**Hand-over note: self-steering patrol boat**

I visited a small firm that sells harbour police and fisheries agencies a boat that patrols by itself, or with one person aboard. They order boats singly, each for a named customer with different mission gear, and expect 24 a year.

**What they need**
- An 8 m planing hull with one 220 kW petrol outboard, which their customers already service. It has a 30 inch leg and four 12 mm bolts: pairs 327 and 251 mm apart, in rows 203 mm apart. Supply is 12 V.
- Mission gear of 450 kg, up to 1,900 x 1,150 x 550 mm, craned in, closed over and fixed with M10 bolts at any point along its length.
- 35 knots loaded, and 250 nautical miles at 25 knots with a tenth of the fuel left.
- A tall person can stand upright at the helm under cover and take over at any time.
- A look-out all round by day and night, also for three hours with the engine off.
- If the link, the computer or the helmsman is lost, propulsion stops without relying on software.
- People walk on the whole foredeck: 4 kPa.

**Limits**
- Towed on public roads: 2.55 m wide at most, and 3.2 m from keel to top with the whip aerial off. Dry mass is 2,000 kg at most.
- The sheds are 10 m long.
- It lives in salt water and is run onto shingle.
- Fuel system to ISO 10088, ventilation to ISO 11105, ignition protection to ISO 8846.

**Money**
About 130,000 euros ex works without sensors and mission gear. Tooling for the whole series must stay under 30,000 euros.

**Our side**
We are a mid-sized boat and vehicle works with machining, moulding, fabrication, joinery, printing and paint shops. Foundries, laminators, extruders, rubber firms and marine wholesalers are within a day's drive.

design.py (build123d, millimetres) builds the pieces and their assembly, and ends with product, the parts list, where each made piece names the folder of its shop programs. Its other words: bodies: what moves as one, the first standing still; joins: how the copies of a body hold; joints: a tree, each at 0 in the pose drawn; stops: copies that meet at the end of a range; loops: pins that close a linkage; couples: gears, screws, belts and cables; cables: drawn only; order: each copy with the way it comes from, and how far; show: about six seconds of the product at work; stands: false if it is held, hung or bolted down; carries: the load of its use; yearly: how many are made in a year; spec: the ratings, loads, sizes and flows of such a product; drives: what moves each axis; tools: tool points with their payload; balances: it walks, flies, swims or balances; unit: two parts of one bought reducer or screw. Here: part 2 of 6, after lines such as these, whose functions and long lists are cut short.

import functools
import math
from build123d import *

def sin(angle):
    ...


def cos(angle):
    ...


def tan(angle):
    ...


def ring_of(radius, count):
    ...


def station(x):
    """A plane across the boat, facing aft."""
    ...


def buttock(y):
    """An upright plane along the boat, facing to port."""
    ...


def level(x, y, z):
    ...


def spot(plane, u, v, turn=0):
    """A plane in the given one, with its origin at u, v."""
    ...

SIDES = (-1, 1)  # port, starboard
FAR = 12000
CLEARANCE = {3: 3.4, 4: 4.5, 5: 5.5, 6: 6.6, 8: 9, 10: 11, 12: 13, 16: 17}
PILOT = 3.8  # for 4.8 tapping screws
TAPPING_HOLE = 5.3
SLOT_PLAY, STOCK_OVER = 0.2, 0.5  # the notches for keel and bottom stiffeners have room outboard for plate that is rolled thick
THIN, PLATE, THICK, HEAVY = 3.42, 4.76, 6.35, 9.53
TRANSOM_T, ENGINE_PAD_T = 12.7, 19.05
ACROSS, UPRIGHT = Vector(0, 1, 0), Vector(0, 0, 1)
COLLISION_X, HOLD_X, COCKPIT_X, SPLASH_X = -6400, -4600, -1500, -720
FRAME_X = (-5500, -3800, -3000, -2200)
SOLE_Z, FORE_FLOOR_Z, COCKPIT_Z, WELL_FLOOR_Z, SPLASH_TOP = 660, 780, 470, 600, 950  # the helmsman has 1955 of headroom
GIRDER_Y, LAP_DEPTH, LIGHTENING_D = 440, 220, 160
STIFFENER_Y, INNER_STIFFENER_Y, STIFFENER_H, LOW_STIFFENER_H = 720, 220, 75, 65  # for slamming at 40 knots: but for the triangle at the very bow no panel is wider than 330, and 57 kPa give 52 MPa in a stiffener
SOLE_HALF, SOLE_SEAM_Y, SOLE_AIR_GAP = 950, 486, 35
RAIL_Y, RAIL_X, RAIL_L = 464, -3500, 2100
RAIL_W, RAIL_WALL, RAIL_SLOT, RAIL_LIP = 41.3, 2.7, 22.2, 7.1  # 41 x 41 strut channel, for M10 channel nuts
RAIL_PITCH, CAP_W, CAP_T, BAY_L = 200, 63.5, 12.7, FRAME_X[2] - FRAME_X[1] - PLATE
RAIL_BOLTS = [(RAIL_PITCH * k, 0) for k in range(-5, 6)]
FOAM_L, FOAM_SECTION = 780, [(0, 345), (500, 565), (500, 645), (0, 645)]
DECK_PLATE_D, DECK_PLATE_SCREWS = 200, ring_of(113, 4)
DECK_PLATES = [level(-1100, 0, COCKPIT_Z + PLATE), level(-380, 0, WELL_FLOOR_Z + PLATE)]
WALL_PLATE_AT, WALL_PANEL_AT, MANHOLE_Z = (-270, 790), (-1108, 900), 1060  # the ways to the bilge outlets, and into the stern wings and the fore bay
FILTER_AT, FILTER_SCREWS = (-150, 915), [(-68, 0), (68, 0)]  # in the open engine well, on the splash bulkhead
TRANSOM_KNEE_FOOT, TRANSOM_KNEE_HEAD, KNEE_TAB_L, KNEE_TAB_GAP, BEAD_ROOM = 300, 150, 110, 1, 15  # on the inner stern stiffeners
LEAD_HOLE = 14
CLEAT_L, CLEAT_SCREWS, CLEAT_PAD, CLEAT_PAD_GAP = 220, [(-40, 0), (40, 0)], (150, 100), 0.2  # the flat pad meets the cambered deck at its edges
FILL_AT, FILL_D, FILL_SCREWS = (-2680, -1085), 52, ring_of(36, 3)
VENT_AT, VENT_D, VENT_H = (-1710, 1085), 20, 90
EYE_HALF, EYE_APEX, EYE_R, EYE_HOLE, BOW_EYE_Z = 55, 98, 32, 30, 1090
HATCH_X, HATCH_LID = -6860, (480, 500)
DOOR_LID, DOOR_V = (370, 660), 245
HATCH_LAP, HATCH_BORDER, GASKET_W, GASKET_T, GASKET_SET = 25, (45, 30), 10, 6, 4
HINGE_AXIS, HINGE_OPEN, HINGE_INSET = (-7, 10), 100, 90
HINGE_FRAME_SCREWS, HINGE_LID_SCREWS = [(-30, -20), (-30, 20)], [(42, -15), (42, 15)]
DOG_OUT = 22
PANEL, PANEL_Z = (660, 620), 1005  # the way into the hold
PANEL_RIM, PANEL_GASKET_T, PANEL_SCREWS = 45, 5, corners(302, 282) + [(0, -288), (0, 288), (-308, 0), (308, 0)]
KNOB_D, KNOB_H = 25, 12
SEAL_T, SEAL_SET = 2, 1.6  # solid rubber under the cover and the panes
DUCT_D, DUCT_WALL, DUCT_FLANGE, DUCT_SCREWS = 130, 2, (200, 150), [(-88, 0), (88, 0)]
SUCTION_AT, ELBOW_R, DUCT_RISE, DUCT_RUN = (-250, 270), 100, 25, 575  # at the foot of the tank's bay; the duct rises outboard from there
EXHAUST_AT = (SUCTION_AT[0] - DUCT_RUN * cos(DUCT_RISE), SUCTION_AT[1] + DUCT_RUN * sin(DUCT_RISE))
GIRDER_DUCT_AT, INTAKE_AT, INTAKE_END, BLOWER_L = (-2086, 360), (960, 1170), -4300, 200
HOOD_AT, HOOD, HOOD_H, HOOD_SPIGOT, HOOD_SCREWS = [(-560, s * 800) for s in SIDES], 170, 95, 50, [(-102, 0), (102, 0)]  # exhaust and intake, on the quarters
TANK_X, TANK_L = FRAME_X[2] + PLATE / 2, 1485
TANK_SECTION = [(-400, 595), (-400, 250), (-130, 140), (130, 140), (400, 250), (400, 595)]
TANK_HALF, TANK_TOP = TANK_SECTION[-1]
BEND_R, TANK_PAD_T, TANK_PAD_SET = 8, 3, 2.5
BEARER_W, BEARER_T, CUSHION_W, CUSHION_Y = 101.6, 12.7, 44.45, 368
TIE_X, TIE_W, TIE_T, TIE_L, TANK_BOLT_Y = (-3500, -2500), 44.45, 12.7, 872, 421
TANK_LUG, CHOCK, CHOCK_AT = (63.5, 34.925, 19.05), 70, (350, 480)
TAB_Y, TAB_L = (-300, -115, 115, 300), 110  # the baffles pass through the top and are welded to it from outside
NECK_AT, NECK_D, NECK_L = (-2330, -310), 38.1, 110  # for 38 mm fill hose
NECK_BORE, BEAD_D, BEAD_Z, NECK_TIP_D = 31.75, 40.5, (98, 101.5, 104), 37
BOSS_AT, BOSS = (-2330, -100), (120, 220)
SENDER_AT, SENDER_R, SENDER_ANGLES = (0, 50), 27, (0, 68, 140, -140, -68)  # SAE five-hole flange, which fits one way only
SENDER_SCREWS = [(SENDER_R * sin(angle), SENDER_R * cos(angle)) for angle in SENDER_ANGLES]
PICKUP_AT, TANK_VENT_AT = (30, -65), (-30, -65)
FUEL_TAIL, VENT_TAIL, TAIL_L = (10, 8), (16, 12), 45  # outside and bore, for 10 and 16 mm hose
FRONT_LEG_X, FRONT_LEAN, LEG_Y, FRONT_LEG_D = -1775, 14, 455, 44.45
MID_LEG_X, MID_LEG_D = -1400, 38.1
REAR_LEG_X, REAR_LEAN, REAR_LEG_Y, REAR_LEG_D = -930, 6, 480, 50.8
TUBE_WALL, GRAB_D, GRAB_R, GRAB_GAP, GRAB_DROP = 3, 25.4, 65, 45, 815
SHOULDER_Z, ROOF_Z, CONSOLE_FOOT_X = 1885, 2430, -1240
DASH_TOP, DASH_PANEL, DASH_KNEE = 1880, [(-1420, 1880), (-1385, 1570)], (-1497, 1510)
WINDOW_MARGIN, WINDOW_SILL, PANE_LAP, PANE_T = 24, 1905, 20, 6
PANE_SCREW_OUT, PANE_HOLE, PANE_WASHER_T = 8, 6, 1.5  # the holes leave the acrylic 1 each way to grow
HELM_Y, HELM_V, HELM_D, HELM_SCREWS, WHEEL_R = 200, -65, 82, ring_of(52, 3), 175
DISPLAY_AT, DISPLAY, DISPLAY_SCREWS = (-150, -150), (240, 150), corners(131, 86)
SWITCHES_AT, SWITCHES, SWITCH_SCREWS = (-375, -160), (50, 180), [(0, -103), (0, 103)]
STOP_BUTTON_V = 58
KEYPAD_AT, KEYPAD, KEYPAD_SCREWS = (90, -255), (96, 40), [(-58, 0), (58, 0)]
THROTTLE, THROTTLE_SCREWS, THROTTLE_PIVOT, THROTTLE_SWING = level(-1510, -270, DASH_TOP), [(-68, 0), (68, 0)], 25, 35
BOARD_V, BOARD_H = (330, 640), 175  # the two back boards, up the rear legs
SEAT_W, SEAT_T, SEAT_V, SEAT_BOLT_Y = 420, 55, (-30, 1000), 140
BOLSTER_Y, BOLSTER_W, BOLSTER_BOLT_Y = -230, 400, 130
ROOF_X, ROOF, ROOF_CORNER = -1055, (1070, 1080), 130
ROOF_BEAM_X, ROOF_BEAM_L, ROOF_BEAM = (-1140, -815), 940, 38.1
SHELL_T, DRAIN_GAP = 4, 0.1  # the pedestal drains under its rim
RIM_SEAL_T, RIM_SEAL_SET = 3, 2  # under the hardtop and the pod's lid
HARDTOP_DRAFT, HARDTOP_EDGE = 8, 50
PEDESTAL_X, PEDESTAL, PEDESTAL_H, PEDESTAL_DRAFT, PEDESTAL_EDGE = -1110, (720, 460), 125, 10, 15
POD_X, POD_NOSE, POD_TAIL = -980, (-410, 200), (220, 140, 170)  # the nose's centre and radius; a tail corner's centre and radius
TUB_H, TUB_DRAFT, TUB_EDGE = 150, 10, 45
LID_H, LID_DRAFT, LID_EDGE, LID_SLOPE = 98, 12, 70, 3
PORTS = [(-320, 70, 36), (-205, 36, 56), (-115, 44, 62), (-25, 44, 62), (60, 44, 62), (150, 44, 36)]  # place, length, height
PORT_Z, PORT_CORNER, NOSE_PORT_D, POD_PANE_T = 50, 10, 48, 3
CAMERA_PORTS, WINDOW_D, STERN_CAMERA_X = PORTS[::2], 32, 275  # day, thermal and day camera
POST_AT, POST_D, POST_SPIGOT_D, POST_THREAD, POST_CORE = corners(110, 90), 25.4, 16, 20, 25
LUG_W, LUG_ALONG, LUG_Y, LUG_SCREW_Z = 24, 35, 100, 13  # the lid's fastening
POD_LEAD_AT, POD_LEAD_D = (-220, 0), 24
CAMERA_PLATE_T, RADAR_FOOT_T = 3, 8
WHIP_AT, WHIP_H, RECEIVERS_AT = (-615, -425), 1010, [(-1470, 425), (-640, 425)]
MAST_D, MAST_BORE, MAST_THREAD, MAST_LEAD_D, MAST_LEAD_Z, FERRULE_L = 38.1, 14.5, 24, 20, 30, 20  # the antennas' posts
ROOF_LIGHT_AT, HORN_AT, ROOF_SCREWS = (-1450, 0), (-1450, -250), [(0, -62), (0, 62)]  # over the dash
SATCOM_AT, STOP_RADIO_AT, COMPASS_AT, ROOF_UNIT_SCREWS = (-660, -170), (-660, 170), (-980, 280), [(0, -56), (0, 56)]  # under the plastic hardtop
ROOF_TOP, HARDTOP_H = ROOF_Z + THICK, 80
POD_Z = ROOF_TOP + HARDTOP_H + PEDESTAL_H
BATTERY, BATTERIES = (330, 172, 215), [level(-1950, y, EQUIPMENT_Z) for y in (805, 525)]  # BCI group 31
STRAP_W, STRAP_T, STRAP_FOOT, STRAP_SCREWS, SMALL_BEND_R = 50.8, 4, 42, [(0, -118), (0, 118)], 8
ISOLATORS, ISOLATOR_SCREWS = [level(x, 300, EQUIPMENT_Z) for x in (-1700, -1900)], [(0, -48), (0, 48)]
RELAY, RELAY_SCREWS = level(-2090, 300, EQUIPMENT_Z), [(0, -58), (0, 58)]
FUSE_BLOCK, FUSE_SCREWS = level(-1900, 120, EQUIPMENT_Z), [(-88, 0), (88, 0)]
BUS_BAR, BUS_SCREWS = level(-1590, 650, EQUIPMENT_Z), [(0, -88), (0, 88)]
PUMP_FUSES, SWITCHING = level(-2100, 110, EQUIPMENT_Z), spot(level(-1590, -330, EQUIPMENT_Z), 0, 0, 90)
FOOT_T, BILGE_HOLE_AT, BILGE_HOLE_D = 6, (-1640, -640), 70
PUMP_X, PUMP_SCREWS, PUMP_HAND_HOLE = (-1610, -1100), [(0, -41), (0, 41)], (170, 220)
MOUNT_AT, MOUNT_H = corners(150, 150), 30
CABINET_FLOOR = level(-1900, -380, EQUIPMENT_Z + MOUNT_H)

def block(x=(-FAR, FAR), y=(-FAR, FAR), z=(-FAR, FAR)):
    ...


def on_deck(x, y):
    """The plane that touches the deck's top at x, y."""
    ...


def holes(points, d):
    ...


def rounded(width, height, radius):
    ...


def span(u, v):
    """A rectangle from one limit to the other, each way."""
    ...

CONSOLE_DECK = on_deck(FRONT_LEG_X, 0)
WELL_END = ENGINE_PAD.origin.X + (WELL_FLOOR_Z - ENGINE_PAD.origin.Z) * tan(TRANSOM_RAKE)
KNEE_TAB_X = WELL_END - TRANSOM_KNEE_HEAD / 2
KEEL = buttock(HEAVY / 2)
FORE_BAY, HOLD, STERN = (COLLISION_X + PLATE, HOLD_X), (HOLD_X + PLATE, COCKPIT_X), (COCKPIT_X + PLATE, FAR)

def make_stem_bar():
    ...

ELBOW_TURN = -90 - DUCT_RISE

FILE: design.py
def make_equipment_deck():
    with BuildPart() as p:
        with BuildSketch():
            add(span((FRAME_X[3] + 3, COCKPIT_X), (-SOLE_HALF, SOLE_HALF)))
            add(holes([BILGE_HOLE_AT], BILGE_HOLE_D), mode=Mode.SUBTRACT)
            with Locations((PUMP_X[0], 0)):
                RectangleRounded(*PUMP_HAND_HOLE, 30, mode=Mode.SUBTRACT)
            for planes, points, d in ((BATTERIES, STRAP_SCREWS, 8), ([CABINET_FLOOR], MOUNT_AT, 8), (ISOLATORS, ISOLATOR_SCREWS, 6), ([RELAY], RELAY_SCREWS, 6),
                                      ([FUSE_BLOCK], FUSE_SCREWS, 6), ([BUS_BAR], BUS_SCREWS, 6), ([PUMP_FUSES], ISOLATOR_SCREWS, 6), ([SWITCHING], FUSE_SCREWS, 6)):
                add(holes([tuple(plane.from_local_coords(at))[:2] for plane in planes for at in points], d), mode=Mode.SUBTRACT)
        extrude(amount=HEAVY)
    return p.part


def floor(length, deck_plate, *tabs):
    with BuildPart() as p:
        with BuildSketch():
            add(span(length, (-GIRDER_Y, GIRDER_Y)))
            if tabs:
                with Locations(*tabs):
                    Rectangle(KNEE_TAB_L + 2 * KNEE_TAB_GAP, HEAVY + 2 * KNEE_TAB_GAP, mode=Mode.SUBTRACT)
            with Locations((deck_plate.origin.X, 0)):
                Circle(DECK_PLATE_D / 2, mode=Mode.SUBTRACT)
                add(holes(DECK_PLATE_SCREWS, PILOT), mode=Mode.SUBTRACT)
        extrude(amount=PLATE)
    return p.part


def make_cockpit_sole():
    return floor((STERN[0], SPLASH_X), DECK_PLATES[0])


def make_well_floor():
    """The transom knees' tabs pass through it, and are welded tight all round from above."""
    return floor((SPLASH_X + PLATE, WELL_END), DECK_PLATES[1], *[(KNEE_TAB_X, s * (INNER_STIFFENER_Y + HEAVY / 2)) for s in SIDES])


RAILS = [level(RAIL_X, s * RAIL_Y, SOLE_Z + PLATE) for s in SIDES]


def rail_outline():
    outer, inner, lip = RAIL_W / 2, RAIL_W / 2 - RAIL_WALL, RAIL_SLOT / 2
    half = [(outer, 0), (outer, RAIL_W), (lip, RAIL_W), (lip, RAIL_W - RAIL_LIP), (lip + RAIL_WALL, RAIL_W - RAIL_LIP), (lip + RAIL_WALL, RAIL_W - RAIL_WALL), (inner, RAIL_W - RAIL_WALL), (inner, RAIL_WALL)]
    return half + [(-y, z) for y, z in half[::-1]]


def make_payload_rail():
    with BuildPart() as p:
        with BuildSketch(Plane.YZ):
            Polygon(*rail_outline(), align=None)
        extrude(amount=RAIL_L / 2, both=True)
        extrude(holes(RAIL_BOLTS, CLEARANCE[8]), RAIL_WALL, mode=Mode.SUBTRACT)
    return p.part


def make_flotation_block():
    with BuildPart() as p:
        with BuildSketch(Plane.YZ):
            Polygon(*FOAM_SECTION, align=None)
        extrude(amount=FOAM_L / 2, both=True)
    return p.part


def pad(size, thickness, points, d):
    """A tapped backing plate."""
    with BuildPart() as p:
        with BuildSketch():
            RectangleRounded(*size, 8)
            add(holes(points, d), mode=Mode.SUBTRACT)
        extrude(amount=thickness)
    return p.part


def make_cleat_pad():
    return pad(CLEAT_PAD, ENGINE_PAD_T, CLEAT_SCREWS, 10)


def make_pump_pad():
    return pad((160, 100), HEAVY, PUMP_SCREWS, 6)


def make_filter_pad():
    return pad((164, 50), HEAVY, FILTER_SCREWS, 6)


def make_eye():
    """A towing lug that stands on z = 0."""
    with BuildPart() as p:
        with BuildSketch(Plane.XZ):
            Polygon((-EYE_HALF, 0), (EYE_HALF, 0), (0, EYE_APEX), align=None)
            fillet(vertices().sort_by(Axis.Y)[-1], EYE_R)
            with Locations((0, EYE_APEX - EYE_R * math.hypot(EYE_HALF, EYE_APEX) / EYE_HALF)):
                Circle(EYE_HOLE / 2, mode=Mode.SUBTRACT)
        extrude(amount=TRANSOM_T / 2, both=True)
    return p.part


def bow_eye():
    """The eye's seat on the front edge of the stem bar."""
    stem = KEEL * make_stem_bar()
    low, high = (Vector((stem & block(z=(z - 0.001, z))).bounding_box().min.X, 0, z) for z in (BOW_EYE_Z - EYE_HALF * cos(40), BOW_EYE_Z + EYE_HALF * cos(40)))
    return Plane((low + high) / 2, x_dir=high - low, z_dir=ACROSS.cross(low - high))


# ================================================================ Fuel tank


def folded(points, thickness, radius):
    """The section of a folded plate: the line through the points is one face, and the metal lies to its left."""
    ways = [(Vector(b) - Vector(a)).normalized() for a, b in zip(points, points[1:])]
    left = [Vector(-way.Y, way.X) for way in ways]
    bisectors = [left[0], *((a + b) / (1 + a.dot(b)) for a, b in zip(left, left[1:])), left[-1]]
    other = [Vector(point) + way * thickness for point, way in zip(points, bisectors)]
    with BuildSketch() as s:
        add(Face(Wire.make_polygon([*points, *other[::-1]])))
        for k in range(1, len(points) - 1):
            inner, outer = (other[k], Vector(points[k]))[::1 if ways[k - 1].cross(ways[k]).Z > 0 else -1]
            fillet(s.vertices().sort_by_distance(inner)[0], radius)
            fillet(s.vertices().sort_by_distance(outer)[0], radius + thickness)
    return s.sketch


def make_tank_shell():
    with BuildPart() as p:
        extrude(Plane.YZ * folded(TANK_SECTION, PLATE, BEND_R), TANK_L / 2, both=True)
    return p.part


def tank_wall():
    with BuildSketch() as s:
        Polygon(*TANK_SECTION, align=None)
        fillet(s.vertices().filter_by_position(Axis.Y, 0, TANK_TOP - 1), BEND_R + PLATE + 2)
        offset(amount=-PLATE - SLOT_PLAY / 2, kind=Kind.INTERSECTION)
        add(span((PLATE + SLOT_PLAY / 2 - TANK_HALF, TANK_HALF - PLATE - SLOT_PLAY / 2), (TANK_TOP - 20, TANK_TOP)))
    return s.sketch


def make_tank_end():
    with BuildPart() as p:
        extrude(tank_wall(), THICK)
    return p.part


def make_tank_baffle():
    with BuildPart() as p:
        with BuildSketch():
            add(tank_wall())
            with Locations(*[(y, TANK_TOP) for y in TAB_Y]):
                Rectangle(TAB_L, 2 * PLATE)
            add(holes([(-200, 400), (200, 400)], 120), mode=Mode.SUBTRACT)
            add(holes([(0, TANK_SECTION[2][1]), (0, TANK_TOP)], 100), mode=Mode.SUBTRACT)
        extrude(amount=PLATE)
    return p.part


TANK_BOLTS = [(x, s * TANK_BOLT_Y) for x in TIE_X for s in SIDES]
BAFFLE_X = [TANK_X + k * (TANK_L - PLATE) / 4 for k in (-1, 0, 1)]
TANK_BOSS = level(*BOSS_AT, TANK_TOP + PLATE + HEAVY)


def make_tank_top():
    """The baffles part it into panels of 370, which bear 60 MPa in the leak test at 0.2 bar."""
    with BuildPart() as p:
        with BuildSketch():
            add(span((TANK_X - TANK_L / 2, TANK_X + TANK_L / 2), (-TANK_HALF, TANK_HALF)))
            with Locations(*[(x, y) for x in BAFFLE_X for y in TAB_Y]):
                Rectangle(PLATE + 2 * SLOT_PLAY, TAB_L + 2 * SLOT_PLAY, mode=Mode.SUBTRACT)
            add(holes([NECK_AT], NECK_BORE), mode=Mode.SUBTRACT)
            with Locations(BOSS_AT):
                RectangleRounded(BOSS[0] - 24, BOSS[1] - 24, 10, mode=Mode.SUBTRACT)
        extrude(amount=PLATE)
    return p.part


def make_tank_boss():
    with BuildPart() as p:
        with BuildSketch():
            RectangleRounded(*BOSS, 12)
            add(holes([PICKUP_AT, TANK_VENT_AT], 16), mode=Mode.SUBTRACT)
            with Locations(SENDER_AT):
                Circle(19, mode=Mode.SUBTRACT)
                add(holes(SENDER_SCREWS, 5), mode=Mode.SUBTRACT)
        extrude(amount=HEAVY)
    return p.part


def tube(d, wall, start, end):
    with BuildPart() as p:
        with BuildSketch(Plane.XY.offset(start)):
            Circle(d / 2)
            Circle(d / 2 - wall, mode=Mode.SUBTRACT)
        extrude(amount=end - start)
    return p.part


def make_filler_neck():
    """The bead keeps the hose on."""
    outside = [(NECK_D, 0), *zip((NECK_D, BEAD_D, BEAD_D), BEAD_Z), (NECK_TIP_D, NECK_L)]
    return turned((NECK_BORE / 2, 0), *[(d / 2, z) for d, z in outside], (NECK_BORE / 2, NECK_L))


def bar(length, width, thickness, points=(), d=0):
    """A length of flat bar."""
    with BuildPart() as p:
        with BuildSketch():
            Rectangle(length, width)
            if points:
                add(holes(points, d), mode=Mode.SUBTRACT)
        extrude(amount=thickness)
    return p.part


TANK_SLOPE = (Vector(TANK_SECTION[4]) - Vector(TANK_SECTION[3])).normalized()


def under_tank(x, y, gap):
    """A plane along the tank's sloping bottom, so far under it and facing down."""
    side, z = math.copysign(1, y), TANK_SECTION[4][1] + (abs(y) - TANK_HALF) * TANK_SLOPE.Y / TANK_SLOPE.X
    return Plane(origin=(x, y, z), x_dir=(1, 0, 0), z_dir=(0, side * TANK_SLOPE.Y, -TANK_SLOPE.X)).offset(gap)


BEARER_Y = GIRDER_Y - BEARER_W / 2 * TANK_SLOPE.X - (TANK_PAD_SET + BEARER_T) * TANK_SLOPE.Y
BEARERS = [under_tank(x - BAY_L / 2, s * BEARER_Y, TANK_PAD_SET) for s in SIDES for x in FRAME_X[2:]]
CUSHIONS = [under_tank(TANK_X, s * CUSHION_Y, TANK_PAD_SET) for s in SIDES]
TIES = [level(x, 0, TANK_TOP + PLATE + TANK_PAD_SET) for x in TIE_X]
TANK_LUGS = [spot(tie, 0, s * (GIRDER_Y - TANK_LUG[1] / 2), 90 - 90 * s) for tie in TIES for s in SIDES]
CHOCKS = [Plane(origin=(x, s * CHOCK_AT[0], CHOCK_AT[1]), x_dir=ACROSS, z_dir=(way, 0, 0)) for x, way in ((FRAME_X[1] + PLATE, 1), (FRAME_X[3], -1)) for s in SIDES]


def make_tank_bearer():
    """It is welded to the girder and to a frame at each end, and carries the tank under its side wall."""
    return bar(BAY_L, BEARER_W, BEARER_T)


def make_tank_tie():
    return bar(TIE_W, TIE_L, TIE_T, [(0, s * TANK_BOLT_Y) for s in SIDES], CLEARANCE[10])


def make_tank_lug():
    return bar(*TANK_LUG, [(0, TANK_BOLT_Y - GIRDER_Y + TANK_LUG[1] / 2)], 10)


def make_tank_cushion():
    return bar(TANK_L, CUSHION_W, -TANK_PAD_T)


def make_tie_cushion():
    return bar(TIE_W, 2 * TANK_HALF, -TANK_PAD_T)


def make_tank_chock():
    """It is squeezed 1 by the tank, which its chamfer leads in."""
    with BuildPart() as p:
        Box(CHOCK, CHOCK, BAY_L + (PLATE - TANK_L) / 2 + 1, align=(Align.CENTER, Align.CENTER, Align.MIN))
        chamfer(p.edges().group_by(Axis.Z)[-1], 5)
    return p.part


def turned(*profile):
    """A solid of revolution about Z, through (radius, z)."""
    with BuildPart() as p:
        with BuildSketch(Plane.XZ):
            add(Face(Wire.make_polygon(profile)))
        revolve(axis=Axis.Z)
    return p.part


def make_level_sender():
    with BuildPart() as p:
        add(turned((0, -420), (8, -420), (8, 0), (35, 0), (35, 3), (17, 3), (17, 16), (0, 16)))
        extrude(holes(SENDER_SCREWS, CLEARANCE[5]), 3, mode=Mode.SUBTRACT)
    return p.part


def barbed(tail, start, way=1):
    """The outside of a hose tail from its root to its tip, with two barbs."""
    r = tail[0] / 2
    return [(radius, start + way * z) for radius, z in ((r, 0), (r, 15), (r + 0.5, 15), (r, 24), (r + 0.5, 24), (r - 0.3, TAIL_L - 10))]


def hose_tail(tail, dip):
    bore = tail[1] / 2
    with BuildPart() as p:
        add(turned((bore, -dip), (bore + 1, -dip), (bore + 1, -10), (8, -10), (8, 9), *barbed(tail, 10), (bore, TAIL_L)))
        with BuildSketch():
            RegularPolygon(11, 6, major_radius=False)
            Circle(8, mode=Mode.SUBTRACT)
        extrude(amount=10)
    return p.part


def make_fuel_pickup():
    return hose_tail(FUEL_TAIL, 440)


def make_tank_vent():
    return hose_tail(VENT_TAIL, 12)


def make_deck_fill():
    with BuildPart() as p:
        add(turned((16, -80), (18.5, -80), (20, -72), (19, -70), (19, -30), (25, -26), (25, 0), (45, 0), (45, 3), (28, 4), (27, 9), (0, 10), (0, 2), (16, 2)))
        extrude(holes(FILL_SCREWS, TAPPING_HOLE), 5, mode=Mode.SUBTRACT)
        extrude(Plane.XY.offset(3) * holes(FILL_SCREWS, 11), 5, mode=Mode.SUBTRACT)
    return p.part


def make_deck_vent():
    """It breathes from under its cap, well above the deck; the float in the cap shuts when water rises to it."""
    bore, eave = VENT_TAIL[1] / 2, VENT_H - 35
    with BuildPart() as p:
        add(turned((bore, -TAIL_L - 2), *barbed(VENT_TAIL, -12, -1)[::-1], (VENT_D / 2, -12), (VENT_D / 2, 0), (17, 0), (17, 6), (12, 10), (12, VENT_H - 7), (24, VENT_H - 7), (24, eave), (28, eave),
                   (28, VENT_H - 8), (20, VENT_H), (0, VENT_H), (0, VENT_H - 7), (bore, VENT_H - 7)))
        extrude(Plane.YZ * holes([(0, VENT_H - 15)], 10), 13, both=True, mode=Mode.SUBTRACT)
    return p.part


# ================================================================ Hatches: x runs from the hinges to the dogs, z = 0 is the top of the frame


def hatch_opening(lid):
    return rounded(lid[0] - 2 * HATCH_LAP, lid[1] - 2 * HATCH_LAP, 20)


def hinges(lid):
    return [(-lid[0] / 2, s * (lid[1] / 2 - HINGE_INSET)) for s in SIDES]


def dogs(lid):
    return [(DOG_OUT - x, y) for x, y in hinges(lid)]


def hinge_holes(lid, screws):
    return [(x + u, y + v) for x, y in hinges(lid) for u, v in screws]


def hatch_frame(lid):
    with BuildPart() as p:
        with BuildSketch():
            RectangleRounded(lid[0] + 2 * HATCH_BORDER[0], lid[1] + 2 * HATCH_BORDER[1], 40)
            add(hatch_opening(lid), mode=Mode.SUBTRACT)
            add(holes(hinge_holes(lid, HINGE_FRAME_SCREWS), 6), mode=Mode.SUBTRACT)
            add(holes(dogs(lid), 8), mode=Mode.SUBTRACT)
        extrude(amount=-HEAVY)
    return p.part


def hatch_gasket(lid):
    with BuildPart() as p:
        with BuildSketch():
            add(hatch_opening(lid))
            offset(amount=GASKET_W)
            add(hatch_opening(lid), mode=Mode.SUBTRACT)
        extrude(amount=GASKET_T)
    return p.part


def hatch_lid(lid):
    with BuildPart() as p:
        with BuildSketch():
            RectangleRounded(*lid, 30)
            add(holes(hinge_holes(lid, HINGE_LID_SCREWS), CLEARANCE[6]), mode=Mode.SUBTRACT)
        extrude(amount=PLATE)
    return p.part


def make_hatch_frame():
    return hatch_frame(HATCH_LID)


def make_hatch_gasket():
    return hatch_gasket(HATCH_LID)


def make_hatch_lid():
    return hatch_lid(HATCH_LID)


def make_door_frame():
    return hatch_frame(DOOR_LID)


def make_door_gasket():
    return hatch_gasket(DOOR_LID)


def make_console_door():
    return hatch_lid(DOOR_LID)


LID_TOP, LEAF_T = GASKET_SET + PLATE, 4


def make_hinge_base():
    with BuildPart() as p:
        add(block((-41, -15), (-30, 30), (0, LEAF_T)))
        for y in (-13, 9):
            add(block((-18, HINGE_AXIS[0]), (y, y + 4), (0, HINGE_AXIS[1])))
            with BuildSketch(buttock(y + 4)):
                with Locations(HINGE_AXIS):
                    Circle(6)
            extrude(amount=4)
        extrude(buttock(0) * holes([HINGE_AXIS], 5), 10, both=True)
        # The open leaf lies against this stop
        with BuildSketch(buttock(0)):
            with Locations(Pos(*HINGE_AXIS) * Rot(0, 0, HINGE_OPEN)):
                add(span((7, 18), (LID_TOP + LEAF_T - HINGE_AXIS[1], 14)))
            add(span((-24, -15), (1, 17)))
        extrude(amount=8, both=True)
        extrude(holes(HINGE_FRAME_SCREWS, CLEARANCE[6]), LEAF_T, mode=Mode.SUBTRACT)
    return p.part


def make_hinge_leaf():
    with BuildPart() as p:
        add(block((2, 54), (-25, 25), (LID_TOP, LID_TOP + LEAF_T)))
        add(block((HINGE_AXIS[0], 3), (-8.9, 8.9), (LID_TOP, LID_TOP + LEAF_T)))
        extrude(buttock(0) * holes([HINGE_AXIS], 12), 8.9, both=True)
        extrude(buttock(0) * holes([HINGE_AXIS], 5.06), 9, both=True, mode=Mode.SUBTRACT)
        extrude(holes(HINGE_LID_SCREWS, CLEARANCE[6]), 20, mode=Mode.SUBTRACT)
    return p.part


def make_dog_post():
    return turned((0, -8), (4, -8), (4, 0), (10, 0), (10, LID_TOP - 0.05), (5, LID_TOP - 0.05), (5, LID_TOP + 10.05), (8, LID_TOP + 10.05), (8, LID_TOP + 14), (0, LID_TOP + 14))


def make_dog():
    with BuildPart() as p:
        with BuildSketch(Plane.XY.offset(LID_TOP)):
            with Locations((-16, 0)):
                SlotOverall(62, 28)
        extrude(amount=10)
        chamfer(p.edges().group_by(Axis.Z)[0], 7, 2.5, reference=p.faces().sort_by(Axis.Z)[0])  # the ramp that draws the lid down
        extrude(holes([(0, 0)], 10.06), 30, mode=Mode.SUBTRACT)
        add(block((-42, -12), (-4, 4), (LID_TOP + 10, LID_TOP + 26)))
        fillet(p.edges().group_by(Axis.Z)[-1], 3)
    return p.part


def on_walls(x, z):
    """The cockpit's two walls, facing inboard."""
    return [Plane(origin=(x, s * GIRDER_Y, z), x_dir=(s, 0, 0), z_dir=ACROSS * -s) for s in SIDES]


PANEL_SEATS = [plane.offset(HEAVY) for plane in (spot(station(COCKPIT_X + PLATE), 0, PANEL_Z), spot(station(HOLD[0]), 0, MANHOLE_Z), *on_walls(*WALL_PANEL_AT))]
WALL_PLATES = on_walls(*WALL_PLATE_AT)


def cover_part(outline, opening, screws, d, thickness):
    with BuildPart() as p:
        with BuildSketch():
            add(outline)
            if opening:
                add(opening, mode=Mode.SUBTRACT)
            if screws:
                add(holes(screws, d), mode=Mode.SUBTRACT)
        extrude(amount=thickness)
    return p.part


def panel_plan(inset, radius):
    return rounded(PANEL[0] - 2 * inset, PANEL[1] - 2 * inset, radius)


def make_panel_frame():
    return cover_part(panel_plan(0, 40), panel_plan(PANEL_RIM, 30), PANEL_SCREWS, 6, -HEAVY)


def make_panel_gasket():
    return cover_part(panel_plan(PANEL_RIM - GASKET_W, 30 + GASKET_W), panel_plan(PANEL_RIM, 30), [], 0, PANEL_GASKET_T)


def make_panel_land():
    """The panel is screwed hard against it, outside the gasket."""
    return cover_part(panel_plan(8, 32), panel_plan(PANEL_RIM - GASKET_W - 1, 31 + GASKET_W), PANEL_SCREWS, CLEARANCE[6], THIN)


def make_access_panel():
    return cover_part(panel_plan(10, 30), None, PANEL_SCREWS, CLEARANCE[6], PLATE)


def make_panel_knob():
    with BuildPart() as p:
        add(turned((0, -16), (3, -16), (3, 0), (7, 0), (7, 4), (KNOB_D / 2, 5), (KNOB_D / 2, KNOB_H), (0, KNOB_H)))
        extrude(holes(ring_of(KNOB_D / 2 + 2, 6), 8), KNOB_H, mode=Mode.SUBTRACT)
    return p.part


ELBOW = spot(station(FRAME_X[3] + PLATE), *SUCTION_AT, ELBOW_TURN)
BLOWER = spot(station(COCKPIT_X + PLATE), *EXHAUST_AT)
DUCT_OUT, SPIGOT_L = DUCT_D + 2 * DUCT_WALL, 40


def duct_flange():
    with BuildPart() as p:
        with BuildSketch():
            SlotOverall(*DUCT_FLANGE)
            add(holes([(0, 0)], DUCT_D) + holes(DUCT_SCREWS, TAPPING_HOLE), mode=Mode.SUBTRACT)
        extrude(amount=4)
    return p.part


def make_duct_elbow():
    with BuildPart() as p:
        with BuildSketch():
            Circle(DUCT_OUT / 2)
            Circle(DUCT_D / 2, mode=Mode.SUBTRACT)
        revolve(axis=Axis((0, -ELBOW_R, 0), (1, 0, 0)), revolution_arc=90)
        add(duct_flange())
    return p.part


def make_blower():
    """Its motor stands on three struts in the stream; the impeller is left out"""
    with BuildPart() as p:
        add(tube(DUCT_OUT, DUCT_WALL, -SPIGOT_L, BLOWER_L))
        add(tube(DUCT_FLANGE[1] - 4, 7, 0, BLOWER_L - SPIGOT_L))
        add(duct_flange())
        add(turned((0, 30), (20, 30), (30, 50), (30, BLOWER_L), (0, BLOWER_L)))
        with BuildSketch(Plane.XY.offset(80)):
            with PolarLocations(47, 3, 90):
                Rectangle(40, 4)
        extrude(amount=50)
    return p.part


def make_vent_hood():
    """It is open only aft, down the slope, and its spigot stands up inside against water on the deck."""
    half = HOOD / 2
    with BuildPart() as p:
        add(block((-half, half), (-half, half), (0, HOOD_H)))
        fillet(p.edges().group_by(Axis.Z)[-1].sort_by(Axis.X)[:3], 14)
        add(block((5 - half, half), (5 - half, half - 5), (4, HOOD_H - 7)), mode=Mode.SUBTRACT)
        extrude(rounded(HOOD + 60, HOOD + 10, 20), 4)
        extrude(holes([(0, 0)], DUCT_D) + holes(HOOD_SCREWS, TAPPING_HOLE), 4, mode=Mode.SUBTRACT)
        add(tube(DUCT_OUT, DUCT_WALL, -HOOD_SPIGOT, 30))
    return p.part


# ================================================================ Console and roof frame

FRONT = Plane(CONSOLE_DECK.origin, x_dir=-ACROSS, z_dir=(-cos(FRONT_LEAN), 0, sin(FRONT_LEAN)))  # through the front legs
QUARTER = on_deck(REAR_LEG_X, 0)
BACK = Plane(QUARTER.origin, x_dir=-ACROSS, z_dir=(-cos(REAR_LEAN), 0, sin(REAR_LEAN)))  # through the rear legs
DECK_FALL, QUARTER_FALL = (math.degrees(math.asin(plane.z_dir.X)) for plane in (CONSOLE_DECK, QUARTER))
FRONT_LEG_L, REAR_LEG_L = (ROOF_Z - FRONT.origin.Z) / cos(FRONT_LEAN), (ROOF_Z - BACK.origin.Z) / cos(REAR_LEAN)
FRONT_HALF, BACK_HALF, DASH_HALF = LEG_Y - FRONT_LEG_D / 2, REAR_LEG_Y - REAR_LEG_D / 2, LEG_Y - PLATE / 2
DOOR = spot(FRONT.offset(PLATE / 2 + HEAVY), 0, DOOR_V, 90)
CONSOLE_SIDES = [buttock(-DASH_HALF), buttock(DASH_HALF + PLATE)]
SIDE_GLAZING = [buttock(-DASH_HALF - PLATE), buttock(DASH_HALF + PLATE)]
GLAZED = [FRONT.offset(PLATE / 2), SIDE_GLAZING[0], Plane(SIDE_GLAZING[1].origin, x_dir=(1, 0, 0), z_dir=ACROSS)]  # each facing out
DASH_SLOPE = (Vector(DASH_PANEL[0]) - Vector(DASH_PANEL[1])).normalized()
INSTRUMENTS = Plane(origin=(DASH_PANEL[0][0], 0, DASH_TOP), x_dir=ACROSS, z_dir=(DASH_SLOPE.Y, 0, -DASH_SLOPE.X))
HELM, SCREEN, SWITCH_PANEL, KEYS = (spot(INSTRUMENTS, *at) for at in ((HELM_Y, HELM_V), DISPLAY_AT, SWITCHES_AT, KEYPAD_AT))


def front_x(z, behind=0):
    """Where the console's front passes this height, or a parallel so far behind it."""
    return FRONT.origin.X + (z - FRONT.origin.Z) * tan(FRONT_LEAN) + behind / cos(FRONT_LEAN)


def deck_z(x):
    return on_deck(x, 0).origin.Z + (on_deck(x, 0).origin.X - x) * tan(DECK_FALL)


def leg(d, length, foot, head):
    """A tube with a mitre at each end."""
    with BuildPart() as p:
        add(tube(d, TUBE_WALL, -d, length + d))
        split(bisect_by=Plane(origin=(0, 0, 0), z_dir=(-sin(foot), 0, cos(foot))))
        split(bisect_by=Plane(origin=(0, 0, length), z_dir=(-sin(head), 0, cos(head))), keep=Keep.BOTTOM)
    return p.part


FRONT_LEG_CUTS, REAR_LEG_CUTS = (FRONT_LEAN - DECK_FALL, FRONT_LEAN), (REAR_LEAN - QUARTER_FALL, REAR_LEAN)


def make_front_leg():
    return leg(FRONT_LEG_D, FRONT_LEG_L, *FRONT_LEG_CUTS)


def make_middle_leg():
    return tube(MID_LEG_D, TUBE_WALL, 0, ROOF_Z - SHOULDER_Z)


def make_rear_leg():
    return leg(REAR_LEG_D, REAR_LEG_L, *REAR_LEG_CUTS)


GRAB_X = BACK.origin.X + REAR_LEG_L * sin(REAR_LEAN) + GRAB_GAP
GRAB_TURN = 90 + REAR_LEAN
GRAB_RETURN = -BACK.to_local_coords(Vector(GRAB_X - GRAB_R * (1 - cos(GRAB_TURN)), 0, ROOF_Z - GRAB_DROP - GRAB_R * sin(GRAB_TURN))).Z - REAR_LEG_D / 2


def make_grab_rail():
    with BuildPart() as p:
        with BuildLine(Plane.XZ):
            drop = Line((0, 0), (0, -GRAB_DROP))
            bend = JernArc(drop @ 1, drop % 1, GRAB_R, -GRAB_TURN)
            Line(bend @ 1, bend @ 1 + (bend % 1) * GRAB_RETURN)
        with BuildSketch():
            Circle(GRAB_D / 2)
            Circle(GRAB_D / 2 - TUBE_WALL, mode=Mode.SUBTRACT)
        sweep()
    return p.part


SILL_V, HEAD_V = (WINDOW_SILL - FRONT.origin.Z) / cos(FRONT_LEAN), FRONT_LEG_L - 1.25 * WINDOW_MARGIN
WINDOW_HEAD, WINDOW_AFT, WINDOW_HALF = ROOF_Z - 1.25 * WINDOW_MARGIN, MID_LEG_X - MID_LEG_D / 2 - WINDOW_MARGIN, FRONT_HALF - WINDOW_MARGIN


def spaced(start, end, count):
    """The middles of so many equal shares."""
    return [start + (end - start) * (k + 0.5) / count for k in range(count)]


WINDSCREEN_SCREWS = [(u, v) for u in spaced(-WINDOW_HALF, WINDOW_HALF, 5) for v in (SILL_V - PANE_SCREW_OUT, HEAD_V + PANE_SCREW_OUT)]
WINDSCREEN_SCREWS += [(s * (WINDOW_HALF + PANE_SCREW_OUT), v) for s in SIDES for v in spaced(SILL_V, HEAD_V, 3)]
SIDE_PANE_SCREWS = [(x, z) for z in spaced(WINDOW_SILL - 30, WINDOW_HEAD + 30, 4) for x in (front_x(z, FRONT_LEG_D / 2 + WINDOW_MARGIN - PANE_SCREW_OUT), WINDOW_AFT + PANE_SCREW_OUT)]
PANE_SCREWS = [WINDSCREEN_SCREWS, SIDE_PANE_SCREWS, [(x, -z) for x, z in SIDE_PANE_SCREWS]]


def front_window(grow=0):
    return Pos(0, (SILL_V + HEAD_V) / 2) * rounded(2 * (WINDOW_HALF + grow), HEAD_V - SILL_V + 2 * grow, 25 + grow)


def side_window(grow=0):
    with BuildSketch() as s:
        Polygon((WINDOW_AFT, WINDOW_SILL), (WINDOW_AFT, WINDOW_HEAD), *[(front_x(z, FRONT_LEG_D / 2 + WINDOW_MARGIN), z) for z in (WINDOW_HEAD, WINDOW_SILL)], align=None)
        fillet(s.vertices(), 12)
        if grow:
            offset(amount=grow)
    return s.sketch


def make_console_front():
    with BuildPart() as p:
        with BuildSketch():
            add(span((-FRONT_HALF, FRONT_HALF), (PLATE / 2 * tan(FRONT_LEG_CUTS[0]), FRONT_LEG_L - PLATE / 2 * tan(FRONT_LEAN))))
            add([front_window(), holes(WINDSCREEN_SCREWS, 4)], mode=Mode.SUBTRACT)
            with Locations(Pos(0, DOOR_V) * Rot(0, 0, 90)):
                add(hatch_opening(DOOR_LID), mode=Mode.SUBTRACT)
        extrude(amount=PLATE)
    return p.part

def make_console_side():
    foot = front_x(FRONT.origin.Z, FRONT_LEG_D / 2)
    toe = front_x(deck_z(foot), FRONT_LEG_D / 2)
    with BuildPart() as p:
        with BuildSketch():
            Polygon((toe, deck_z(toe)), (CONSOLE_FOOT_X, deck_z(CONSOLE_FOOT_X)), (MID_LEG_X + MID_LEG_D / 2 + 3, SHOULDER_Z), (MID_LEG_X - MID_LEG_D / 2, SHOULDER_Z),
                    (MID_LEG_X - MID_LEG_D / 2, ROOF_Z), (front_x(ROOF_Z, FRONT_LEG_D / 2), ROOF_Z), align=None)
            add([side_window(), holes(SIDE_PANE_SCREWS, 4)], mode=Mode.SUBTRACT)
        extrude(amount=PLATE)
    return p.part


def make_dash():
    front = front_x(DASH_TOP, PLATE / 2)
    with BuildPart() as p:
        extrude(buttock(0) * folded([(DASH_KNEE[0], deck_z(DASH_KNEE[0] - PLATE)), DASH_KNEE, *DASH_PANEL[::-1], (front, DASH_TOP)], PLATE, BEND_R), DASH_HALF, both=True)
        for s in SIDES:
            add(block((front, front + FRONT_LEG_D / 2 + 2), sorted((s * (FRONT_HALF - 1), s * LEG_Y)), (DASH_TOP - 10, DASH_TOP + 1)), mode=Mode.SUBTRACT)
        for plane, opening, screws in ((HELM, holes([(0, 0)], HELM_D), HELM_SCREWS), (SCREEN, rounded(*DISPLAY, 6), DISPLAY_SCREWS),
                                       (SWITCH_PANEL, rounded(*SWITCHES, 6), SWITCH_SCREWS), (KEYS, rounded(*KEYPAD, 6), KEYPAD_SCREWS), (THROTTLE, rounded(104, 54, 6), THROTTLE_SCREWS)):
            extrude(plane * (opening + holes(screws, PILOT)), -PLATE, mode=Mode.SUBTRACT)
    return p.part


def glazing(outline, thickness, opening=None):
    with BuildPart() as p:
        extrude(outline - opening if opening else outline, thickness, dir=UPRIGHT)
    return p.part


def make_windscreen():
    return glazing(front_window(PANE_LAP), PANE_T, holes(WINDSCREEN_SCREWS, PANE_HOLE))


def make_windscreen_seal():
    return glazing(front_window(PANE_LAP), SEAL_T, front_window() + holes(WINDSCREEN_SCREWS, CLEARANCE[4]))


def make_side_pane():
    return glazing(side_window(PANE_LAP), PANE_T, holes(SIDE_PANE_SCREWS, PANE_HOLE))


def make_side_seal():
    return glazing(side_window(PANE_LAP), SEAL_T, side_window() + holes(SIDE_PANE_SCREWS, CLEARANCE[4]))


def make_pane_screw():
    """With its captive sealing washer, on z = 0."""
    with BuildPart() as p:
        extrude(holes([(0, 0)], 12), PANE_WASHER_T)
        with Locations((0, 0, PANE_WASHER_T)):
            add(make_screw("ISO7380", 4, 16))
    return p.part


SEAT_BOLTS = [-HELM_Y + s * SEAT_BOLT_Y for s in SIDES]
BOLSTER_BOLTS = [-BOLSTER_Y + s * BOLSTER_BOLT_Y for s in SIDES]
BACK_BOARDS = [spot(BACK.offset(-THICK / 2), 0, v) for v in BOARD_V]


def make_back_board():
    with BuildPart() as p:
        with BuildSketch():
            Rectangle(2 * BACK_HALF, BOARD_H)
            add(holes([(u, 0) for u in SEAT_BOLTS + BOLSTER_BOLTS], CLEARANCE[8]), mode=Mode.SUBTRACT)
        extrude(amount=THICK)
    return p.part


def make_helm_seat():
    """A high-backed standing bolster, with side wings and a hip pad."""
    low, high = SEAT_V
    with BuildPart() as p:
        with BuildSketch():
            Polygon(*[(s * u, v) for s in (1, -1) for u, v in ((SEAT_W / 2 - 20, low), (SEAT_W / 2, high - 300), (SEAT_W / 2 - 40, high))[::s]], align=None)
            fillet(vertices().group_by(Axis.Y)[-1], 120)
            fillet(vertices().group_by(Axis.Y)[0], 50)
        extrude(amount=SEAT_T)
        fillet(p.faces().sort_by(Axis.Z)[-1].edges(), 28)
        for centre, size, rise in (((0, low + 120), (SEAT_W - 110, 170), 40), ((0, high - 130), (220, 160), 25), *[((s * (SEAT_W / 2 - 70), high - 480), (62, 330), 25) for s in SIDES]):
            with BuildSketch(Plane.XY.offset(SEAT_T)):
                with Locations(centre):
                    RectangleRounded(*size, 28)
            extrude(amount=rise)
            fillet(p.faces(Select.LAST).sort_by(Axis.Z)[-1].edges(), 20)
        extrude(holes([(s * SEAT_BOLT_Y, v) for s in SIDES for v in BOARD_V], 8), 20, mode=Mode.SUBTRACT)
    return p.part


def make_bolster():
    with BuildPart() as p:
        extrude(rounded(BOLSTER_W, BOARD_H, 30), 45)
        fillet(p.faces().sort_by(Axis.Z)[-1].edges(), 20)
        extrude(holes([(s * BOLSTER_BOLT_Y, 0) for s in SIDES], 8), 20, mode=Mode.SUBTRACT)
    return p.part


def flanged(flange, body, depth, screws, thickness=4):
    """A unit that goes into a panel from the front."""
    with BuildPart() as p:
        extrude(flange, thickness)
        extrude(body, -depth)
        extrude(holes(screws, TAPPING_HOLE), thickness, mode=Mode.SUBTRACT)
    return p.part


def make_helm_unit():
    with BuildPart() as p:
        add(flanged(holes([(0, 0)], 122), holes([(0, 0)], HELM_D - 2), 85, HELM_SCREWS))
        add(turned((0, 4), (42, 4), (32, 30), (0, 30)))
        add(turned((0, -41), (16.05, -41), (16.05, -29.9), (9.55, -29.9), (9.55, 30), (0, 30)), mode=Mode.SUBTRACT)
    return p.part


def make_wheel():
    with BuildPart() as p:
        with Locations((0, 0, 70)):
            Torus(WHEEL_R - 12, 12)
        for u, v in ring_of(-1, 3):
            root, rim = Vector(20 * u, 20 * v, 46), Vector((WHEEL_R - 14) * u, (WHEEL_R - 14) * v, 70)
            add(Solid.make_cylinder(7, (rim - root).length, Plane(root, x_dir=Vector(v, -u, 0).cross(rim - root), z_dir=rim - root)))
        add(turned((0, -40.9), (16, -40.9), (16, -30), (9.5, -30), (9.5, 31), (30, 31), (32, 58), (20, 66), (0, 68)))  # 19 mm wheel shaft
    return p.part


def make_display():
    with BuildPart() as p:
        add(flanged(rounded(DISPLAY[0] + 38, DISPLAY[1] + 38, 8), rounded(DISPLAY[0] - 2, DISPLAY[1] - 2, 6), 50, DISPLAY_SCREWS))
        extrude(Plane.XY.offset(4) * rounded(*DISPLAY, 6), 6)
    return p.part


def make_switch_panel():
    with BuildPart() as p:
        add(flanged(rounded(SWITCHES[0] + 16, SWITCHES[1] + 44, 8), rounded(SWITCHES[0] - 2, SWITCHES[1] - 2, 6), 50, SWITCH_SCREWS))
        extrude(Plane.XY.offset(4) * holes([(0, 0), (0, -STOP_BUTTON_V)], 28), 16)  # mode key and lanyard switch
        add(Pos(0, STOP_BUTTON_V, 4) * make_stop_button(), mode=Mode.SUBTRACT)
    return p.part


def make_stop_button():
    with BuildPart() as p:
        add(turned((0, -10), (11, -10), (11, 0), (14, 0), (14, 16), (20, 16), (20, 24), (14, 29), (0, 30)))
        add(block((-15, 15), (-15, 15), (-40, -10)))  # contact block
    return p.part


def make_keypad():
    """Keys for the horn, the lamps and the blower."""
    with BuildPart() as p:
        add(flanged(rounded(KEYPAD[0] + 38, KEYPAD[1] + 14, 8), rounded(KEYPAD[0] - 2, KEYPAD[1] - 2, 6), 25, KEYPAD_SCREWS))
        extrude(Plane.XY.offset(4) * holes([(u, 0) for u in spaced(-KEYPAD[0] / 2, KEYPAD[0] / 2, 4)], 19), 3)
    return p.part


def make_throttle_base():
    with BuildPart() as p:
        add(flanged(rounded(156, 84, 20), rounded(102, 52, 6), 40, THROTTLE_SCREWS))
        with BuildSketch(buttock(0)):
            with Locations((0, 4)):
                Circle(56)
            add(span((-FAR, FAR), (4, FAR)), mode=Mode.INTERSECT)
        extrude(amount=34, both=True)
        # The ends of the gate stop the lever
        with BuildSketch(buttock(0)):
            with Locations((0, THROTTLE_PIVOT)):
                Circle(12.05)
                for turn in (-THROTTLE_SWING, 0, THROTTLE_SWING):
                    Rectangle(16, 80, rotation=turn, align=(Align.CENTER, Align.MIN))
                Polygon((0, 0), *[(s * 80 * sin(THROTTLE_SWING), 80 * cos(THROTTLE_SWING)) for s in (1, -1)], align=None)
        extrude(amount=6.05, both=True, mode=Mode.SUBTRACT)
    return p.part


def make_throttle_lever():
    with BuildPart() as p:
        with BuildSketch(buttock(0)):
            Circle(12)
            Rectangle(16, 95, align=(Align.CENTER, Align.MIN))
        extrude(amount=6, both=True)
        extrude(buttock(0) * holes([(0, 100)], 36), 45, both=True)
        fillet(p.edges().filter_by(GeomType.CIRCLE).group_by(SortBy.RADIUS)[-1].filter_by(lambda edge: abs(edge.arc_center.Y) > 40), 8)
    return p.part


# ================================================================ Hardtop and sensor pod

ROOF_SEAT, PEDESTAL_SEAT, POD_FLOOR = level(ROOF_X, 0, ROOF_TOP), level(PEDESTAL_X, 0, ROOF_TOP + HARDTOP_H), level(POD_X, 0, POD_Z)
POSTS = [(POD_X + u, v) for u, v in POST_AT]
POD_LEAD = (POD_X + POD_LEAD_AT[0], POD_LEAD_AT[1])
ANTENNAS = [WHIP_AT, *RECEIVERS_AT]
POST_L = POD_Z + SHELL_T - ROOF_TOP


def roof_plan(inset):
    return rounded(ROOF[0] - 2 * inset, ROOF[1] - 2 * inset, ROOF_CORNER - inset)


def pedestal_plan(inset):
    with BuildSketch() as s:
        SlotOverall(PEDESTAL[0] - 2 * inset, PEDESTAL[1] - 2 * inset)
    return s.sketch


FLANK_TURN = math.atan2(POD_TAIL[1], POD_TAIL[0] - POD_NOSE[0]) + math.asin((POD_TAIL[2] - POD_NOSE[1]) / math.hypot(POD_TAIL[1], POD_TAIL[0] - POD_NOSE[0]))
FLANK_OUT = Vector(-math.sin(FLANK_TURN), math.cos(FLANK_TURN))


def pod_plan(inset):
    """A round nose, straight flanks and a square tail with round corners."""
    nose, tail = POD_NOSE[1] - inset, POD_TAIL[2] - inset
    a, b, c = Vector(POD_NOSE[0], 0) + FLANK_OUT * nose, Vector(POD_TAIL[:2]) + FLANK_OUT * tail, Vector(POD_TAIL[0] + tail, POD_TAIL[1])
    with BuildSketch() as s:
        with BuildLine():
            ThreePointArc((a.X, -a.Y), (POD_NOSE[0] - nose, 0), a)
            Line(c, (c.X, -c.Y))
            for side in SIDES:
                Line((a.X, side * a.Y), (b.X, side * b.Y))
                RadiusArc((b.X, side * b.Y), (c.X, side * c.Y), side * tail)
        make_face()
    return s.sketch


def cup(plan, height, taper, edge, slope=0, wall=0, past=0):
    """The outside of a formed shell with its rim on z = 0, or with `wall` its inside, which runs on `past` the rim."""
    with BuildPart() as p:
        extrude(Plane.XY.offset(-past) * plan(wall / cos(taper) - past * tan(taper)), height + past + 60, dir=UPRIGHT)
        draft(p.faces().filter_by(lambda face: abs(face.normal_at().Z) < 0.01), Plane.XY.offset(-past), taper)
        split(bisect_by=Plane(origin=(0, 0, height), z_dir=(tan(slope), 0, 1)).offset(-wall), keep=Keep.BOTTOM)
        fillet(p.faces().sort_by(Axis.Z)[-1].edges(), edge - wall)
    return p.part


HARDTOP_FORM = (roof_plan, HARDTOP_H - RIM_SEAL_SET, HARDTOP_DRAFT, HARDTOP_EDGE)
PEDESTAL_FORM = (pedestal_plan, PEDESTAL_H - DRAIN_GAP, PEDESTAL_DRAFT, PEDESTAL_EDGE)
TUB_FORM = (pod_plan, TUB_H, TUB_DRAFT, TUB_EDGE)
LID_FORM = (pod_plan, LID_H, LID_DRAFT, LID_EDGE, LID_SLOPE)


def formed(form, centre_x=0, bores=()):
    """A shell, with the holes (points, diameter) in its top."""
    with BuildPart() as p:
        add(cup(*form))
        add(cup(*form, wall=SHELL_T, past=5), mode=Mode.SUBTRACT)
        for points, d in bores:
            extrude(Plane.XY.offset(form[1]) * holes([(x - centre_x, y) for x, y in points], d), -SHELL_T, mode=Mode.SUBTRACT)
    return p.part


HARDTOP_BORES = [(POSTS, 27), ([POD_LEAD], POD_LEAD_D), (ANTENNAS, 41)]
POD_BORES = [(POSTS, CLEARANCE[16]), ([POD_LEAD], POD_LEAD_D)]


def make_roof_plate():
    with BuildPart() as p:
        with BuildSketch():
            add(roof_plan(0))
            for points, d in ((POSTS, CLEARANCE[8]), ([(front_x(ROOF_Z), s * LEG_Y) for s in SIDES], FRONT_LEG_D - 3 * TUBE_WALL), ([ROOF_LIGHT_AT, HORN_AT], LEAD_HOLE),
                              ([(x + u, y + v) for x, y in (ROOF_LIGHT_AT, HORN_AT) for u, v in ROOF_SCREWS], PILOT), ([(x + u, y + v) for x, y in (SATCOM_AT, STOP_RADIO_AT, COMPASS_AT) for u, v in ROOF_UNIT_SCREWS], 5)):
                add(holes([(x - ROOF_X, y) for x, y in points], d), mode=Mode.SUBTRACT)
        extrude(amount=-THICK)
    return p.part


def make_roof_beam():
    with BuildPart() as p:
        with BuildSketch(Plane.XZ):
            Rectangle(ROOF_BEAM, ROOF_BEAM)
            Rectangle(ROOF_BEAM - 2 * TUBE_WALL, ROOF_BEAM - 2 * TUBE_WALL, mode=Mode.SUBTRACT)
        extrude(amount=ROOF_BEAM_L / 2, both=True)
    return p.part


def make_antenna_post():
    """The cable enters by the cross hole and rises in the bore."""
    with BuildPart() as p:
        add(tube(MAST_D, (MAST_D - MAST_BORE) / 2, 0, HARDTOP_H))
        extrude(Plane.XY.offset(HARDTOP_H) * holes([(0, 0)], 16), -MAST_THREAD, mode=Mode.SUBTRACT)
        extrude(Plane.YZ * holes([(0, MAST_LEAD_Z)], MAST_LEAD_D), MAST_D, both=True, mode=Mode.SUBTRACT)
    return p.part


def make_hardtop_seal():
    return glazing(roof_plan(0), RIM_SEAL_T, roof_plan(GASKET_W))


def make_hardtop():
    return formed(HARDTOP_FORM, ROOF_X, HARDTOP_BORES)


def make_pedestal():
    return formed(PEDESTAL_FORM, PEDESTAL_X, POD_BORES)


def make_pod_tub():
    """It is drawn upside down, as it is formed."""
    with BuildPart() as p:
        add(formed(TUB_FORM, POD_X, POD_BORES))
        with BuildSketch(Plane.XZ):
            for x, length, height in PORTS:
                with Locations((x, PORT_Z)):
                    RectangleRounded(length, height, PORT_CORNER)
        extrude(amount=ROOF[1] / 2, both=True, mode=Mode.SUBTRACT)
        extrude(station(POD_NOSE[0]) * holes([(0, PORT_Z)], NOSE_PORT_D), -POD_NOSE[1], mode=Mode.SUBTRACT)
        extrude(station(POD_TAIL[0]) * holes([(0, PORT_Z)], NOSE_PORT_D), POD_TAIL[2], mode=Mode.SUBTRACT)
    return p.part


LUG_PLACES = [(Vector(POD_NOSE[0], 0) + out * POD_NOSE[1] + Vector(FLANK_OUT.Y, -s * FLANK_OUT.X) * LUG_ALONG, out) for s in SIDES for out in [Vector(FLANK_OUT.X, s * FLANK_OUT.Y)]]
LUG_PLACES += [(Vector(POD_TAIL[0] + POD_TAIL[2], s * LUG_Y), Vector(1, 0)) for s in SIDES]
LUGS = [Plane(at, x_dir=-out, z_dir=UPRIGHT) for at, out in LUG_PLACES]  # on the outside of the rim, x inward
LUG_SCREW = Plane(origin=(LUG_SCREW_Z * tan(LID_DRAFT), 0, LUG_SCREW_Z), x_dir=ACROSS, z_dir=(-cos(LID_DRAFT), 0, sin(LID_DRAFT)))
POD_RIM = POD_FLOOR.offset(TUB_H + RIM_SEAL_SET)


def make_pod_lid():
    with BuildPart() as p:
        add(formed(LID_FORM))
        for lug in LUGS:
            extrude(Plane(lug.location * LUG_SCREW.location) * holes([(0, 0)], TAPPING_HOLE), SHELL_T + 1, both=True, mode=Mode.SUBTRACT)
    return p.part


def make_pod_seal():
    return glazing(pod_plan(0), RIM_SEAL_T, pod_plan(GASKET_W))


def make_pod_lug():
    """It is bonded in the tub, passes behind the seal, centres the lid and takes its screw. z = 0 is the lid's rim."""
    tub = lambda z: (SHELL_T / cos(TUB_DRAFT) - (z + RIM_SEAL_SET) * tan(TUB_DRAFT), z)
    lid = lambda z: (SHELL_T / cos(LID_DRAFT) + z * tan(LID_DRAFT), z)
    with BuildPart() as p:
        with BuildSketch(Plane.XZ):
            Polygon(tub(-4), tub(-38), (16, -38), (30, -10), (30, 22), lid(22), lid(3), (GASKET_W + 2, 3), (GASKET_W + 2, -4), align=None)
        extrude(amount=LUG_W / 2, both=True)
        extrude(LUG_SCREW * holes([(0, 0)], PILOT), -40, mode=Mode.SUBTRACT)
    return p.part


def flank(side):
    """The inside of the tub's flank, in the middle of its row of ports, facing inward."""
    out, along = Vector(FLANK_OUT.X, side * FLANK_OUT.Y), Vector(FLANK_OUT.Y, -side * FLANK_OUT.X)
    radius = POD_NOSE[1] - SHELL_T / cos(TUB_DRAFT) - PORT_Z * tan(TUB_DRAFT)
    start = Vector(POD_X + POD_NOSE[0], 0, POD_Z + TUB_H - PORT_Z) + out * radius
    return Plane(start + along * (POD_X + (PORTS[0][0] + PORTS[-1][0]) / 2 - 6 - start.X) / along.X, x_dir=along, z_dir=UPRIGHT * sin(TUB_DRAFT) - out * cos(TUB_DRAFT))


def windows(side):
    """The seats of a flank's three camera windows, on the outside of its pane."""
    pane = flank(side)
    return [spot(pane, (POD_X + x - pane.origin.X) / pane.x_dir.X, 0) for x, _, _ in CAMERA_PORTS]


def make_pod_pane():
    """No camera looks through its dark acrylic: each has a window bonded into it."""
    return glazing(rounded(570, 86, 10), POD_PANE_T, holes([(flank(1).to_local_coords(seat.origin).X, 0) for seat in windows(1)], WINDOW_D + 0.3))


def make_camera_window():
    return glazing(holes([(0, 0)], WINDOW_D), POD_PANE_T)


def make_pod_post():
    """Its spigot passes through pedestal and tub, so that the screw clamps metal only."""
    core = [(4, 0), (4, POST_THREAD), (3.4, POST_THREAD), (3.4, POST_CORE), (0, POST_CORE + 3.4 / tan(70))]
    shoulder = POST_L - 2 * SHELL_T
    with BuildPart() as p:
        add(turned(*core, *[(r, POST_L - z) for r, z in core[::-1]], (POST_SPIGOT_D / 2 - 1, POST_L), (POST_SPIGOT_D / 2, POST_L - 1), (POST_SPIGOT_D / 2, shoulder), (POST_D / 2, shoulder), (POST_D / 2, 0)))
        chamfer(p.edges().filter_by(GeomType.CIRCLE).group_by(SortBy.RADIUS)[-1], 1)
    return p.part


EYE_Z = TUB_H - PORT_Z - SHELL_T


def make_camera_array():
    """Cameras on one plate: a day and thermal pair looks ahead, and square abeam to each side a thermal camera between two day cameras. Each sees 95 degrees."""
    with BuildPart() as p:
        with BuildSketch():
            Polygon((-500, -45), (-400, -125), (-130, -172), (135, -205), (135, 205), (-130, 172), (-400, 125), (-500, 45), align=None)
            add(holes(POST_AT, CLEARANCE[8]) + holes([POD_LEAD_AT], POD_LEAD_D), mode=Mode.SUBTRACT)
        extrude(amount=CAMERA_PLATE_T)
        add(block((-495, -420), (-35, 35), (CAMERA_PLATE_T, EYE_Z + 32)))
        extrude(station(-495) * holes([(0, EYE_Z)], NOSE_PORT_D - 2), POD_NOSE[0] - POD_NOSE[1] + 495 + 8)
        for s in SIDES:
            for (x, _, _), y, seat in zip(CAMERA_PORTS, (85, 120, 145), windows(s)):
                add(block((x - 16, x + 40), sorted((s * y, s * (y + 45))), (CAMERA_PLATE_T, EYE_Z + 36)))
                view = Plane(seat.origin, z_dir=UPRIGHT * sin(TUB_DRAFT) - ACROSS * s * cos(TUB_DRAFT)).offset(POD_PANE_T + 4)
                extrude(Pos(-POD_X, 0, -POD_Z - SHELL_T) * (view * holes([(0, 0)], WINDOW_D - 4)), 90)
    return p.part


def make_stern_camera():
    with BuildPart() as p:
        extrude(rounded(70, 70, 6), EYE_Z + 32)
        extrude(station(0) * holes([(0, EYE_Z)], NOSE_PORT_D - 2), POD_TAIL[0] + POD_TAIL[2] - STERN_CAMERA_X - 10)
    return p.part


SCANNER_Z = 135


def make_radar_base():
    with BuildPart() as p:
        with BuildSketch():
            RectangleRounded(250, 210, 15)
            add(holes(POST_AT, CLEARANCE[8]), mode=Mode.SUBTRACT)
        extrude(amount=RADAR_FOOT_T)
        add(turned((0, RADAR_FOOT_T), (85, RADAR_FOOT_T), (80, 95), (40, 120), (40, SCANNER_Z - 1), (15.05, SCANNER_Z - 1), (15.05, 100.1), (22.05, 100.1), (22.05, 89.9), (0, 89.9)))
    return p.part


def make_radar_spindle():
    with BuildPart() as p:
        add(turned((0, 90), (22, 90), (22, 100), (15, 100), (15, SCANNER_Z), (0, SCANNER_Z)))
        extrude(Plane.XY.offset(SCANNER_Z) * rounded(18, 18, 2), 20)
        add(block((-20, 20), (-40, 40), (SCANNER_Z + 20, SCANNER_Z + 26)))
    return p.part


def make_radar_antenna():
    with BuildPart() as p:
        with BuildSketch(buttock(0)):
            with Locations((0, SCANNER_Z + 28)):
                RectangleRounded(70, 56, 18)
        extrude(amount=210, both=True)
        add(make_radar_spindle(), mode=Mode.SUBTRACT)
    return p.part
